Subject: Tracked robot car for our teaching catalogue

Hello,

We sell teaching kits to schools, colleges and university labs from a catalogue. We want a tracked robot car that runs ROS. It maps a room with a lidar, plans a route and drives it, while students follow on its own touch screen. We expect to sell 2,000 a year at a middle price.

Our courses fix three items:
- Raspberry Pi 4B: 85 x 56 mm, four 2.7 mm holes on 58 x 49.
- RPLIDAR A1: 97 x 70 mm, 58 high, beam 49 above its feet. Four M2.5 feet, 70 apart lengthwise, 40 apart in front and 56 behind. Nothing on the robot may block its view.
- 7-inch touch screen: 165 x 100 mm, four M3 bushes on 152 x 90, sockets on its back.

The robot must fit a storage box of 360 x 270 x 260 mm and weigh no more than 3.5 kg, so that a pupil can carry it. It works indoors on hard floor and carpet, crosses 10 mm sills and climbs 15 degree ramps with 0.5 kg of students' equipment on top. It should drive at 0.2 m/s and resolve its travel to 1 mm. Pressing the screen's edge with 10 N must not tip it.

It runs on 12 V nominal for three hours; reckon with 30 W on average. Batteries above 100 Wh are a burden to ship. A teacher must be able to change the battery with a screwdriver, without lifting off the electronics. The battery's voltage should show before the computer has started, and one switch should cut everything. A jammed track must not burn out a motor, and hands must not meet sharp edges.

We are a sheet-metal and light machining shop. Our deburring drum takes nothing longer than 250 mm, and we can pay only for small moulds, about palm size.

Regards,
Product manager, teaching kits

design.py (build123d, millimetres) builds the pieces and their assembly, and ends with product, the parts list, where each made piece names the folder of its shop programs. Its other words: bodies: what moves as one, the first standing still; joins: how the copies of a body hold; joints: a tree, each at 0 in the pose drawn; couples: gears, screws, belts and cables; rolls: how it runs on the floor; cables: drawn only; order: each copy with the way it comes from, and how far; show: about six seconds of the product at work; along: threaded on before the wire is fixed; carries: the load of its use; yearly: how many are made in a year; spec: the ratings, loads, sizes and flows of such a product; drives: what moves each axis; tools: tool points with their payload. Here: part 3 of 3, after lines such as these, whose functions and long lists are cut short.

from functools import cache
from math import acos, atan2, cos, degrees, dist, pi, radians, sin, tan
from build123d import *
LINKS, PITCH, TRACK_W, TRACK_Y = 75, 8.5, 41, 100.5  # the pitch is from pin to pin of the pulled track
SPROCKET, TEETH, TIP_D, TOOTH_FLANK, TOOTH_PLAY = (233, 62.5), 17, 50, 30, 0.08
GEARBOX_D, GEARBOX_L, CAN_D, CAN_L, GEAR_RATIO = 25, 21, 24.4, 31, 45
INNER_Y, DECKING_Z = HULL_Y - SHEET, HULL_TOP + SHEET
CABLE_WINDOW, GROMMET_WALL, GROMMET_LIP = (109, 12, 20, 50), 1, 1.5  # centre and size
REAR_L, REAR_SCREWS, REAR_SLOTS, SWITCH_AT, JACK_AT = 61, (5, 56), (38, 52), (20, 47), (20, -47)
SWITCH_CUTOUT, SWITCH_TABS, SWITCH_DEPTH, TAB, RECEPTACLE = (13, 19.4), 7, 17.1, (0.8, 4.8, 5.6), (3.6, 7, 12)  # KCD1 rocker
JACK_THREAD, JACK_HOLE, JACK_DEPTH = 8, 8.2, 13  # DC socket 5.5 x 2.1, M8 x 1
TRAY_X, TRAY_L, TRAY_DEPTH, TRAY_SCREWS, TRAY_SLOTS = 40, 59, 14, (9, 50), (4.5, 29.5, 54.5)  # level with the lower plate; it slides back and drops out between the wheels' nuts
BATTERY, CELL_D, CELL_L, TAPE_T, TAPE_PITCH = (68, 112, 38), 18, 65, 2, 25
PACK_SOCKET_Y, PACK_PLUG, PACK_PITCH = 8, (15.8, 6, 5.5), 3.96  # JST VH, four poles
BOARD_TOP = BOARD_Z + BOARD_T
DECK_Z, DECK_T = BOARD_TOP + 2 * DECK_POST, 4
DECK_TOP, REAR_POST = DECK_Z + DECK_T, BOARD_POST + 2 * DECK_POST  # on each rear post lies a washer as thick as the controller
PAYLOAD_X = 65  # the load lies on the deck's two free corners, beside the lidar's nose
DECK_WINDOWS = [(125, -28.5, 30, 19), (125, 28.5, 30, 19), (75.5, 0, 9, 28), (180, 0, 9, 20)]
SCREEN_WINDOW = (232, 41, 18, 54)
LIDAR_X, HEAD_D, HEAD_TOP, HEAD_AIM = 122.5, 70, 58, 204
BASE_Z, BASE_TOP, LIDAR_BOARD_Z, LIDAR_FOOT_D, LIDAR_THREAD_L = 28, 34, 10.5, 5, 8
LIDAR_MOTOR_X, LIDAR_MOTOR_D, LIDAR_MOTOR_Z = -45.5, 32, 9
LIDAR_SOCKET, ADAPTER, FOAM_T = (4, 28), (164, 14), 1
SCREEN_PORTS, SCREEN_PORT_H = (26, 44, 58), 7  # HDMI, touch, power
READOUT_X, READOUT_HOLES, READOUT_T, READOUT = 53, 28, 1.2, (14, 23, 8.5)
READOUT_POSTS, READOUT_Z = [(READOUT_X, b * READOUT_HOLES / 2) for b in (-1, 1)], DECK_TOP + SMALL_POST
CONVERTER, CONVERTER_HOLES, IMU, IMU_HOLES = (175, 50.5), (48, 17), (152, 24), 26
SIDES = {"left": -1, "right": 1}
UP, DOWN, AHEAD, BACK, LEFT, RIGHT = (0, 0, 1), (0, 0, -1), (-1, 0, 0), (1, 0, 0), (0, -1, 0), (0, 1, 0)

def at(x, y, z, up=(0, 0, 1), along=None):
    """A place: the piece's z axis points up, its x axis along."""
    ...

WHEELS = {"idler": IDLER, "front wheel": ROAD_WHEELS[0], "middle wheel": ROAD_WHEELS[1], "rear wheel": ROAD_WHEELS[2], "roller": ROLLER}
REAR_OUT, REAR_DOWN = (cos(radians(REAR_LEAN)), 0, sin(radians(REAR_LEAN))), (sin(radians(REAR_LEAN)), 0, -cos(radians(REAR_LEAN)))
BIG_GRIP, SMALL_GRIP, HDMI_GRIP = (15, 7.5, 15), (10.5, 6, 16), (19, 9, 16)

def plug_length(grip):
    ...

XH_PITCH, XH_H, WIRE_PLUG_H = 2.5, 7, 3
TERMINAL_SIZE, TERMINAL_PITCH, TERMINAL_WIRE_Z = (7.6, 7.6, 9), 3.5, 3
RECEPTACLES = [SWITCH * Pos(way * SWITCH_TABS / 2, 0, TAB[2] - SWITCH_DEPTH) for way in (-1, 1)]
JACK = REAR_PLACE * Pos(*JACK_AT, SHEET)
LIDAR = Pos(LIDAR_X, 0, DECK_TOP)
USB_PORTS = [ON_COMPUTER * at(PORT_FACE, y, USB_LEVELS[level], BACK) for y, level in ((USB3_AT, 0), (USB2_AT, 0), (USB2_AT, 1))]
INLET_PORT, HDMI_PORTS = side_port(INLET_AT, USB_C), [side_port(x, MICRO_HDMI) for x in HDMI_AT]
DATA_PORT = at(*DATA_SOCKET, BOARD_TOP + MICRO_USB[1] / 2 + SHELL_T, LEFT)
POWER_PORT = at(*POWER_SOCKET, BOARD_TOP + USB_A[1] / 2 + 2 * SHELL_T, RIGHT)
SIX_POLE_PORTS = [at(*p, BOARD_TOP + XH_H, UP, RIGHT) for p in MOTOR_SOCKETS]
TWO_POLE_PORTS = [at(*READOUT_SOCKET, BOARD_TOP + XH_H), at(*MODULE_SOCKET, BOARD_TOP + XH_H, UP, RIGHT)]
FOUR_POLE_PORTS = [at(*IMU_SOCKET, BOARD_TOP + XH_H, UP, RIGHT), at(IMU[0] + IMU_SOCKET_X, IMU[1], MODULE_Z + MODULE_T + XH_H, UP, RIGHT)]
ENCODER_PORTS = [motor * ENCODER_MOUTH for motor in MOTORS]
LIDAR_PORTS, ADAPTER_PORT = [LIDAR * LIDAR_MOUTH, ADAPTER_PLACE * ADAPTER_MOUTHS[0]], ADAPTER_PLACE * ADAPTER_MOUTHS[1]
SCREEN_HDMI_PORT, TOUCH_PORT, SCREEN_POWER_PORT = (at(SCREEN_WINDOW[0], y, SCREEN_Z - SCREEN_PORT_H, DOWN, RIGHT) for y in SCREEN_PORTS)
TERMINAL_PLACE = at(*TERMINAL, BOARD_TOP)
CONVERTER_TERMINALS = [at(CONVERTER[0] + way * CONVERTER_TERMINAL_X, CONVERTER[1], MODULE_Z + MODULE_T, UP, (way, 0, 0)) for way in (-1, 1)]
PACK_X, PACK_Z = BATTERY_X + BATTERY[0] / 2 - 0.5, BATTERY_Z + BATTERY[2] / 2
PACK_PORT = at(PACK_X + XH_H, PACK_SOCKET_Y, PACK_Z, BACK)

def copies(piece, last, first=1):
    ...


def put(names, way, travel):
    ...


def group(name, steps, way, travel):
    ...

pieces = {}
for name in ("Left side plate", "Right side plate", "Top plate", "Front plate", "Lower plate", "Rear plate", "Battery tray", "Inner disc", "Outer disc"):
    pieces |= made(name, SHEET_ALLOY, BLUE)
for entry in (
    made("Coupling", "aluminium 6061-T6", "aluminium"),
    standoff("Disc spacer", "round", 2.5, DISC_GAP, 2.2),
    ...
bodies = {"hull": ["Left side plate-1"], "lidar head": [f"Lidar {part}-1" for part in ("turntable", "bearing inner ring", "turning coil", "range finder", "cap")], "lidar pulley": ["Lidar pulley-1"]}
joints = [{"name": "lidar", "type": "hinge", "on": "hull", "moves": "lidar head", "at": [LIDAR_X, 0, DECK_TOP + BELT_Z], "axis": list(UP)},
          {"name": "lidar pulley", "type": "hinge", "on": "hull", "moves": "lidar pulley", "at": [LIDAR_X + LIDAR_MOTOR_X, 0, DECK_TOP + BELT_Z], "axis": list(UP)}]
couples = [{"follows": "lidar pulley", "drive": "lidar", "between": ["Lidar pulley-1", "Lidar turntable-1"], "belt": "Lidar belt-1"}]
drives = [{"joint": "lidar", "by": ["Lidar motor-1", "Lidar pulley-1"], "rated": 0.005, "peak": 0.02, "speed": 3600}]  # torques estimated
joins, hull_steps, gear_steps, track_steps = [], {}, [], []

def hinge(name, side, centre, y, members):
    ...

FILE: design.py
for n, (hand, side) in enumerate(SIDES.items(), 1):
    outside, inside = (0, side, 0), (0, -side, 0)
    spacers, disc_screws = copies("Disc spacer", 3 * n, 3 * n - 2), copies("Disc screw", 6 * n, 6 * n - 5)
    hinge(f"{hand} sprocket", side, SPROCKET, TRACK_Y, [f"{part}-{n}" for part in ("Motor shaft", "Coupling", "Set screw", "Inner disc", "Outer disc", "End screw")] + spacers + disc_screws)
    hinge(f"{hand} rotor", side, SPROCKET, INNER_Y - GEARBOX_L, [f"Motor rotor-{n}"])
    couples.append({"follows": f"{hand} rotor", "drive": f"{hand} sprocket", "ratio": GEAR_RATIO, "between": [f"Motor rotor-{n}", f"Motor shaft-{n}"], "unit": True})
    drives.append({"joint": f"{hand} sprocket", "by": [f"Gearbox-{n}", f"Motor shaft-{n}"], "rated": 0.14, "peak": 0.59, "speed": 600})
    hull_steps[hand] = [{"put": [f"{hand.title()} side plate-1"]}, put([f"Top nut-{n}", f"Top nut-{n + 2}"], DOWN, 10),
                        put([f"{part}-{n}" for part in ("Gearbox", "Motor can", "Encoder board", "Motor rotor", "Motor shaft")], inside, 20),
                        put(copies("Motor screw", 2 * n, 2 * n - 1), outside, 15), put(f"Encoder plug-{n}", AHEAD, 15)]
    joins.append([f"Encoder plug-{n}", f"Encoder board-{n}", "press"])  # pulled out by hand
    joins += [[f"Top nut-{k}", f"{hand.title()} side plate-1", "press"] for k in (n, n + 2)]
    gear_steps += [put(f"Coupling-{n}", outside, 15), put(f"Set screw-{n}", UP, 10),
                   *group(f"{hand} sprocket", [{"put": [f"Inner disc-{n}"]}, put(spacers, outside, 10), put(disc_screws[::2], inside, 12), put(f"Outer disc-{n}", outside, 10), put(disc_screws[1::2], outside, 12)], outside, 30),
                   put(f"End screw-{n}", outside, 15)]
    for k, (name, centre) in enumerate(WHEELS.items(), len(WHEELS) * (n - 1) + 1):
        near, far = ([f"Bearing outer ring-{b}", f"Bearing inner ring-{b}"] for b in (2 * k - 1, 2 * k))
        hinge(f"{hand} {name}", side, centre, TRACK_Y, [f"Wheel-{k}", near[0], far[0]])  # the roller's bolt also slides in its slot until its lock nut is tight
        couples.append({"follows": f"{hand} {name}", "drive": f"{hand} sprocket", "between": [f"Wheel-{k}", f"{'Inner' if name == 'roller' else 'Outer'} disc-{n}"], "belt": f"Track-{n}"})  # both discs mesh
        joins += [[bearing[0], f"Wheel-{k}", "press"] for bearing in (near, far)]
        gear_steps += [*group(f"{hand} {name}", [{"put": [f"Wheel-{k}"]}, put(near, inside, 10), put(f"Bearing washer-{k}", outside, 10), put(far, outside, 10), put(f"Axle bolt-{k}", outside, 50),
                                                  put(f"Long spacer-{k}", inside, 40), put(f"Short spacer-{k}", inside, 20)], outside, 15), put(f"Lock nut-{k}", inside, 12)]
    track_steps.append({"put": [f"Track-{n}"], "in_place": "wound"})  # laid round the wheels and closed by its last pin

SOCKETS = ["Data socket-1", "Power socket-1", *copies("Motor socket", 2), *copies("Outlet socket", 2), "Sensor socket-1", "Supply terminal-1"]
PLUGGED = {"USB plug-1": "Computer USB stack-1", "USB plug-2": "Computer USB stack-2", "Touch plug-1": "Computer USB stack-2", "USB plug-3": "Power socket-1",
           "Micro plug-1": "Data socket-1", "Micro plug-2": "Lidar adapter-1", "Screen plug-1": "Screen board-1", "Screen plug-2": "Screen board-1",
           "Inlet plug-1": "Computer inlet-1", "Micro HDMI plug-1": "Computer HDMI socket-1", "HDMI plug-1": "Screen board-1",
           "Motor plug-1": "Motor socket-1", "Motor plug-2": "Motor socket-2", "Outlet plug-1": "Outlet socket-1", "Outlet plug-2": "Outlet socket-2",
           "Sensor plug-1": "Sensor socket-1", "Sensor plug-2": "Inertial module socket-1", "Lidar plug-1": "Lidar board-1", "Lidar plug-2": "Lidar adapter-1", "Battery plug-1": "Battery socket-1",
           "Main fuse-1": "Battery fuse holder-1", "Charging fuse-1": "Battery fuse holder-2", "Switch receptacle-1": "Main switch-1", "Switch receptacle-2": "Main switch-1"}
TAPED = {"Battery tape-1": ("Battery tray-1", "Battery sleeve-1"), "Battery tape-2": ("Battery tray-1", "Battery sleeve-1"), "Adapter tape-1": ("Deck-1", "Lidar adapter-1")}
CLINCHED = {"Front plate-1": (copies("Hull nut", 2), copies("Hull nut", 6, 5)), "Rear plate-1": (copies("Hull nut", 4, 3), copies("Hull nut", 8, 7)), "Battery tray-1": (copies("Tray nut", 2), copies("Tray nut", 4, 3))}  # left, right
joins += [[nut, plate, "press"] for plate, (left, right) in CLINCHED.items() for nut in left + right]
joins += [[socket, "Controller-1", "solder"] for socket in SOCKETS]
joins += [[plug, socket, "press"] for plug, socket in PLUGGED.items()]  # held by spring contacts and pulled out by hand
joins += [[tape, face, "glue"] for tape, faces in TAPED.items() for face in faces]  # the battery's tapes have two halves that part by hand
joins += [["Heat sink-1", "Computer processor-1", "glue"], ["Main switch-1", "Rear plate-1", "snap"], ["Cable grommet-1", "Top plate-1", "snap"], ["Cable tie-1", "Lower plate-1", "tie"]]
joins += [["Battery protection board-1", part, "solder"] for part in ("Battery cells-1", "Battery socket-1", *copies("Battery fuse holder", 2))]


def parts_of(first):
    """All copies of the bought unit that this piece belongs to."""
    counts = {"Computer USB stack": 2, "Computer HDMI socket": 2, "Computer ribbon socket": 2, "Converter terminal": 2, "Battery fuse holder": 2}
    return [copy for name, piece in pieces.items() if piece.get("bought") == pieces[first]["bought"] for copy in copies(name, counts.get(name, 1))]


def sleeved(plug, n):
    return [f"{plug}-{n}", f"{plug} sleeve-{n}"]


joins += [[copy, "Computer board-1", "solder"] for copy in parts_of("Computer board")[1:] if "strip" not in copy and "tongue" not in copy]
joins += [["Computer header strip-1", "Computer header pins-1", "press"], ["Computer USB tongue-1", "Computer USB stack-1", "press"]]


def with_nuts(plate):
    """A cross plate, and the nuts that are pressed into its flanges from inside."""
    left, right = CLINCHED[plate]
    return [{"put": [plate]}, put(left, RIGHT, 10), put(right, LEFT, 10)]


order = [
    *hull_steps["left"],
    *group("front plate", with_nuts("Front plate-1"), RIGHT, 20), put("Lower plate-1", RIGHT, 20),
    *group("rear plate", [*with_nuts("Rear plate-1"), put(["Main switch-1", "Charging socket-1"], REAR_OUT, 25),
                          put(["Socket nut-1", *copies("Switch receptacle", 2)], -Vector(REAR_OUT), 15)], RIGHT, 80),
    put(copies("Lower plate screw", 2) + copies("Hull screw", 4), LEFT, 15),
    *group("right side", hull_steps["right"], RIGHT, 70),
    put(copies("Lower plate screw", 4, 3) + copies("Hull screw", 8, 5), RIGHT, 15), {"put": ["Cable tie-1"], "in_place": "tied"},
    *gear_steps, *track_steps,
    *group("top plate", [{"put": ["Top plate-1"]}, put("Cable grommet-1", UP, 10), put(copies("Board post", 4) + copies("Small post", 10), UP, 10),
                         put(copies("Post screw", 4) + copies("Computer screw", 4) + copies("Module screw", 6), DOWN, 12)], UP, 20),
    put(copies("Top screw", 4), UP, 15),
    *group("controller", [{"put": ["Controller-1"]}, put(SOCKETS, UP, 10)], UP, 20),
    put(copies("Controller screw", 2) + copies("Deck post", 2), UP, 20), put(copies("Deck post", 4, 3), UP, 15),
    put(parts_of("Computer board"), UP, 30), put(copies("Computer screw", 8, 5) + ["Heat sink-1"], UP, 20),
    put(parts_of("Converter board"), UP, 20), put(parts_of("Inertial module"), UP, 20), put(copies("Module screw", 12, 7), UP, 20),
    put(sleeved("USB plug", 1), AHEAD, 10), put(sleeved("USB plug", 3), RIGHT, 15), put(sleeved("Micro plug", 1), LEFT, 10),
    put("Inlet plug-1", RIGHT, 8), put([*copies("Motor plug", 2), "Outlet plug-2", *copies("Sensor plug", 2)], UP, 15),
    # The deck is finished on the bench, with its screen, rear posts and leads. It comes off again by two screws from above and two from below
    *group("deck", [{"put": ["Deck-1"]}, put(copies("Deck screw", 4, 3), UP, 15), put(copies("Post washer", 2), DOWN, 10), put(copies("Rear post", 2), DOWN, 10),
                    put(parts_of("Lidar base"), UP, 20), put(copies("Lidar screw", 4), DOWN, 12), put("Lidar plug-1", DOWN, 15),
                    put(copies("Small post", 12, 11), UP, 25), put(copies("Readout post screw", 2), DOWN, 12), put(parts_of("Readout board"), UP, 15), put(copies("Readout screw", 2), UP, 15),
                    put("Adapter tape-1", DOWN, 10), put("Lidar adapter-1", DOWN, 10), put("Lidar plug-2", AHEAD, 6), put(sleeved("Micro plug", 2), BACK, 10),
                    *group("screen", [{"put": parts_of("Screen board")}, put(copies("Screen post", 4), DOWN, 10)], UP, 20), put(copies("Screen screw", 4), DOWN, 12),
                    put(["HDMI plug-1", "Screen plug-1"], DOWN, 20)], UP, 60),
    put(copies("Deck screw", 2), UP, 15), put(copies("Post screw", 6, 5), DOWN, 110),  # up through the open underside
    {"put": ["Micro HDMI plug-1"], "path": [[0, 8, 0], [0, 0, 20], [0, 80, 0]]},  # from the right, over the converter
    put(sleeved("USB plug", 2), AHEAD, 10), put("Touch plug-1", AHEAD, 10), put("Outlet plug-1", UP, 15), put("Screen plug-2", DOWN, 12),
    {"group": "battery", "steps": [*with_nuts("Battery tray-1"), put(copies("Battery tape", 2), UP, 10), put(parts_of("Battery sleeve"), UP, 20), put(["Main fuse-1", "Charging fuse-1"], BACK, 10)]},
    {"put": ["@battery"], "path": [[BATTERY[0] - TRAY_L, 0, 0], [0, 0, -70]]},
    put(copies("Tray screw", 2), LEFT, 15), put(copies("Tray screw", 4, 3), RIGHT, 15), put("Battery plug-1", BACK, 12),
]

CABLE_BEND = 3.1  # radius, in diameters


def lead(d, finish, *corners):
    """A cable on the hull: straight runs with rounded corners."""
    points = [Vector(corner) for corner in corners]
    ways = [(b - a).normalized() for a, b in zip(points, points[1:])]
    through = [(points[0], ways[0])]
    for corner, come, go in zip(points[1:], ways, ways[1:]):
        radius, half = CABLE_BEND * d, radians(come.get_angle(go)) / 2
        if half < 0.15:
            through.append((corner, (come + go).normalized()))
            continue
        crown = corner + (go - come).normalized() * radius * (1 / cos(half) - 1)
        through += [(corner - come * radius * tan(half), come), (crown, (come + go).normalized()), (corner + go * radius * tan(half), go)]
    through.append((points[-1], ways[-1]))
    return {"d": d, "finish": finish, "through": [["hull", [round(v, 2) for v in point], [round(v, 3) for v in way]] for point, way in through]}


def stub(port, start, length, aside=0):
    """The straight end of a lead, from where it is fixed to its first corner."""
    return [(port * Pos(aside, 0, start + run)).position for run in (0, length)]


def cord(finish, first, corners, last):
    """A 3 mm lead between two moulded plugs, each given by its port, its grip and its straight end."""
    ends = [stub(port, plug_length(grip), length) for port, grip, length in (first, last)]
    return lead(3, finish, *ends[0], *corners, *reversed(ends[1]))


def wires(d, finishes, first, corners, spread, last):
    """Wires side by side between two ends, each given by its port, the depth of its contacts, its straight end and its pitch."""
    steps = [k - (len(finishes) - 1) / 2 for k in range(len(finishes))]
    ends = [[stub(port, start, length, k * pitch) for port, start, length, pitch in (first, last)] for k in steps]
    return [lead(d, finish, *a, *(Vector(corner) + Vector(spread) * k for corner in corners), *reversed(b)) for finish, k, (a, b) in zip(finishes, steps, ends)]


RED_WIRE, BLACK_WIRE, WHITE_WIRE, BRAID = "#c8201c rubber", "black rubber", "#f0f0ec rubber", "#efe2c2 rubber"
PAIR, CRIMP = [RED_WIRE, BLACK_WIRE], WIRE_PLUG_H - 1

RISER_X, RISER_Z, RETURN = CABLE_WINDOW[0], 98, Vector(0, 0, 2.3)  # the wire back from the switch lies on the one that goes there
PACK_CHARGE, PACK_MINUS, PACK_PLUS = (stub(PACK_PORT, -PACK_PLUG[2], run, pole * PACK_PITCH) for pole, run in ((-1, 28), (0.5, 19), (1.5, 34)))  # the charging lead's two cores take two poles
TO_SWITCH = [PACK_PLUS[1], Vector(208, SWITCH_AT[1], 80)]
CLAMPS = [place * at(TERMINAL_SIZE[0] / 2 - 3, 0, TERMINAL_WIRE_Z, BACK) for place in (TERMINAL_PLACE, *CONVERTER_TERMINALS)]
MINUS_END, PLUS_END = (stub(CLAMPS[0], 0, RISER_X - CLAMPS[0].position.X, way * TERMINAL_PITCH / 2) for way in (-1, 1))
SWITCH_IN, SWITCH_OUT = (stub(place, -RECEPTACLE[2], -7) for place in RECEPTACLES)

# Rails
#   12 V (9 to 12.6 V, 8 A at most): battery, 10 A fuse on the battery, its plug, main switch, supply terminal, the controller's 10 A fuse; AWG 18. It feeds both motor bridges,
#     the 5.1 V converter and, through a 2 A fuse, the two outlets. The switch cuts every load. Wires there and back lie side by side, so that their fields leave the compass alone.
#   Charging, 12.6 V, 2 A: socket in the rear plate, battery's plug, 3 A fuse on the battery, protection board.
#   5.1 V, 5 A: the controller's converter, power socket, braided lead, computer (3 A). The computer's USB ports feed the lidar's adapter and the lidar (0.5 A).
#   5 V, 3 A: the step-down module on outlet 2, which feeds the screen (0.6 A).
#   3.3 V, 0.1 A: the controller's regulator, for its own chips, both encoders and the inertial module.
# Drives and sensors
#   Left and right motor (3 A at stall): one interlocked bridge each, whose shunt and comparator hold the current to 3 A, also on reversing, and report it to the microcontroller.
#     A self-resetting fuse (it holds 1.25 A and opens at 2.5) saves a blocked winding. Wires 1 and 2 of its six-wire lead, AWG 22; both plugs bear 3 A. A bridge brakes by shorting its motor.
#   Left and right encoder: timers 2 and 4 of the microcontroller; wires 3 to 6 of the same lead. Both leads are alike, pole 1 to pole 1, and keyed at both ends.
#   Lidar: seven wires to its adapter, then USB to the computer. Its motor hangs on the lidar's own board; the head is fed through coils.
#   Inertial module: four wires, I2C. Voltage readout: two wires from outlet 1. Controller to computer: USB, with a suppressor on both data lines at the controller's socket. Screen: HDMI, and USB for touch.
cables = [
    lead(2, RED_WIRE, PACK_PLUS[0], *TO_SWITCH, *reversed(SWITCH_IN)),
    lead(2, RED_WIRE, *SWITCH_OUT, *(corner + RETURN for corner in reversed(TO_SWITCH)), (PACK_MINUS[1].X, PLUS_END[0].Y, PACK_Z + RETURN.Z), (RISER_X, PLUS_END[0].Y, RISER_Z), *reversed(PLUS_END)),
    lead(2, BLACK_WIRE, *PACK_MINUS, (RISER_X, MINUS_END[0].Y, RISER_Z), *reversed(MINUS_END)),
    lead(3, BLACK_WIRE, *PACK_CHARGE, (175, JACK_AT[1], 70), *reversed(stub(JACK, -JACK_DEPTH, -30))),
    *(wire for encoder, socket, y in zip(ENCODER_PORTS, SIX_POLE_PORTS, (-6, 3))
      for wire in wires(1.3, [WHITE_WIRE] * 6, (encoder, CRIMP, 20, 2), [(165, y, 78), (RISER_X - 3, y, RISER_Z - 10), (RISER_X - 3, y, BOARD_TOP + 16)], (0, 1.4, 0), (socket, CRIMP, 7, XH_PITCH))),
    cord(BRAID, (USB_PORTS[0], BIG_GRIP, 4), [(91, -35, 143), (78, -42, 140), (73, -49, 124), (73, -79, 124)], (DATA_PORT, SMALL_GRIP, 12)),
    cord(BRAID, (USB_PORTS[1], BIG_GRIP, 10.5), [(97.5, 19, 134), (114, 19, 150), (150, -7, 160), (214, -7, 168)], (ADAPTER_PORT, SMALL_GRIP, 11)),
    cord(BRAID, (POWER_PORT, BIG_GRIP, 12), [(78, 80, 130), (104, 58, 132), (135, 58, 147), (INLET_PORT.position.X, 58, 147)], (INLET_PORT, SMALL_GRIP, 18)),
    cord(BLACK_WIRE, (USB_PORTS[2], BIG_GRIP, 10.5), [(97.5, SCREEN_PORTS[1], 143), (125, SCREEN_PORTS[1], 149)], (TOUCH_PORT, SMALL_GRIP, 11)),
    cord(BLACK_WIRE, (HDMI_PORTS[0], SMALL_GRIP, 10), [(196, 31, 154), (168, 31, 154), (168, 5, 151), (SCREEN_WINDOW[0], 5, 144)], (SCREEN_HDMI_PORT, HDMI_GRIP, 11)),  # a stock lead of 200 with its surplus in a loop
    *wires(1, PAIR, (TWO_POLE_PORTS[0], CRIMP, 8, XH_PITCH), [(DECK_WINDOWS[2][0], 8, DECK_Z - 12), (DECK_WINDOWS[2][0], 8, DECK_TOP + 3)], (0, 2, 0), (at(READOUT_X + 3, 8, READOUT_Z, DOWN, RIGHT), 0, 4, 2)),
    *wires(1.2, PAIR, (TWO_POLE_PORTS[1], CRIMP, 13, XH_PITCH), [(122, CONVERTER[1], 158), (132, CONVERTER[1], 135)], (0, 2, 0), (CLAMPS[1], 0, 10, -TERMINAL_PITCH)),
    *wires(1.2, PAIR, (CLAMPS[2], 0, 10, TERMINAL_PITCH), [], (0, 0, 0), (SCREEN_POWER_PORT, plug_length(SMALL_GRIP), 24, 1.3)),
    *wires(1, [WHITE_WIRE] * 4, (FOUR_POLE_PORTS[0], CRIMP, 8, XH_PITCH), [], (0, 0, 0), (FOUR_POLE_PORTS[1], CRIMP, 10, XH_PITCH)),
    *wires(1, [BLACK_WIRE] * 7, (LIDAR_PORTS[0], CRIMP, 12, 2), [(LIDAR_X + LIDAR_SOCKET[0], ADAPTER[1], DECK_Z - 6)], (2, 2, 0), (LIDAR_PORTS[1], CRIMP, 5, 2)),
    *wires(1, PAIR, (LIDAR * at(LIDAR_MOTOR_X + 8, 0, LIDAR_MOTOR_Z, DOWN, RIGHT), 0, 5, 3), [], (0, 0, 0), (LIDAR * at(-20, 0, LIDAR_BOARD_Z, DOWN, RIGHT), 0, 6.5, 3)),
]


def drive(turns, scans, seconds):
    return {"move": {"left sprocket": 360 * turns, "right sprocket": 360 * turns, "roll": turns * TEETH * PITCH, "lidar": 360 * scans}, "seconds": seconds, "steady": True}


product = {
    "name": "Tracked ROS lidar robot car",
    "yearly": 2000,
    "pieces": pieces,
    "bodies": bodies,
    "joins": joins,
    "joints": joints,
    "couples": couples,
    "drives": drives,
    "rolls": {"along": list(AHEAD), "wheels": [["left middle wheel", "Wheel-3"], ["right middle wheel", "Wheel-8"]]},
    "tools": [{"on": "Deck-1", "at": [PAYLOAD_X, 0, DECK_TOP], "payload_kg": 0.5}],
    "carries": [{"on": ["Deck-1"], "newtons": 5}],
    "cables": cables,
    "order": order,
    "show": [drive(0, 1, 1), drive(1.5, 3, 2), drive(1.5, 4, 1), drive(0, 6, 2)],
    "spec": {"size": [322, 242, None], "grams": 3100, "volts": 12, "watts": 30, "run_hours": 3},
}
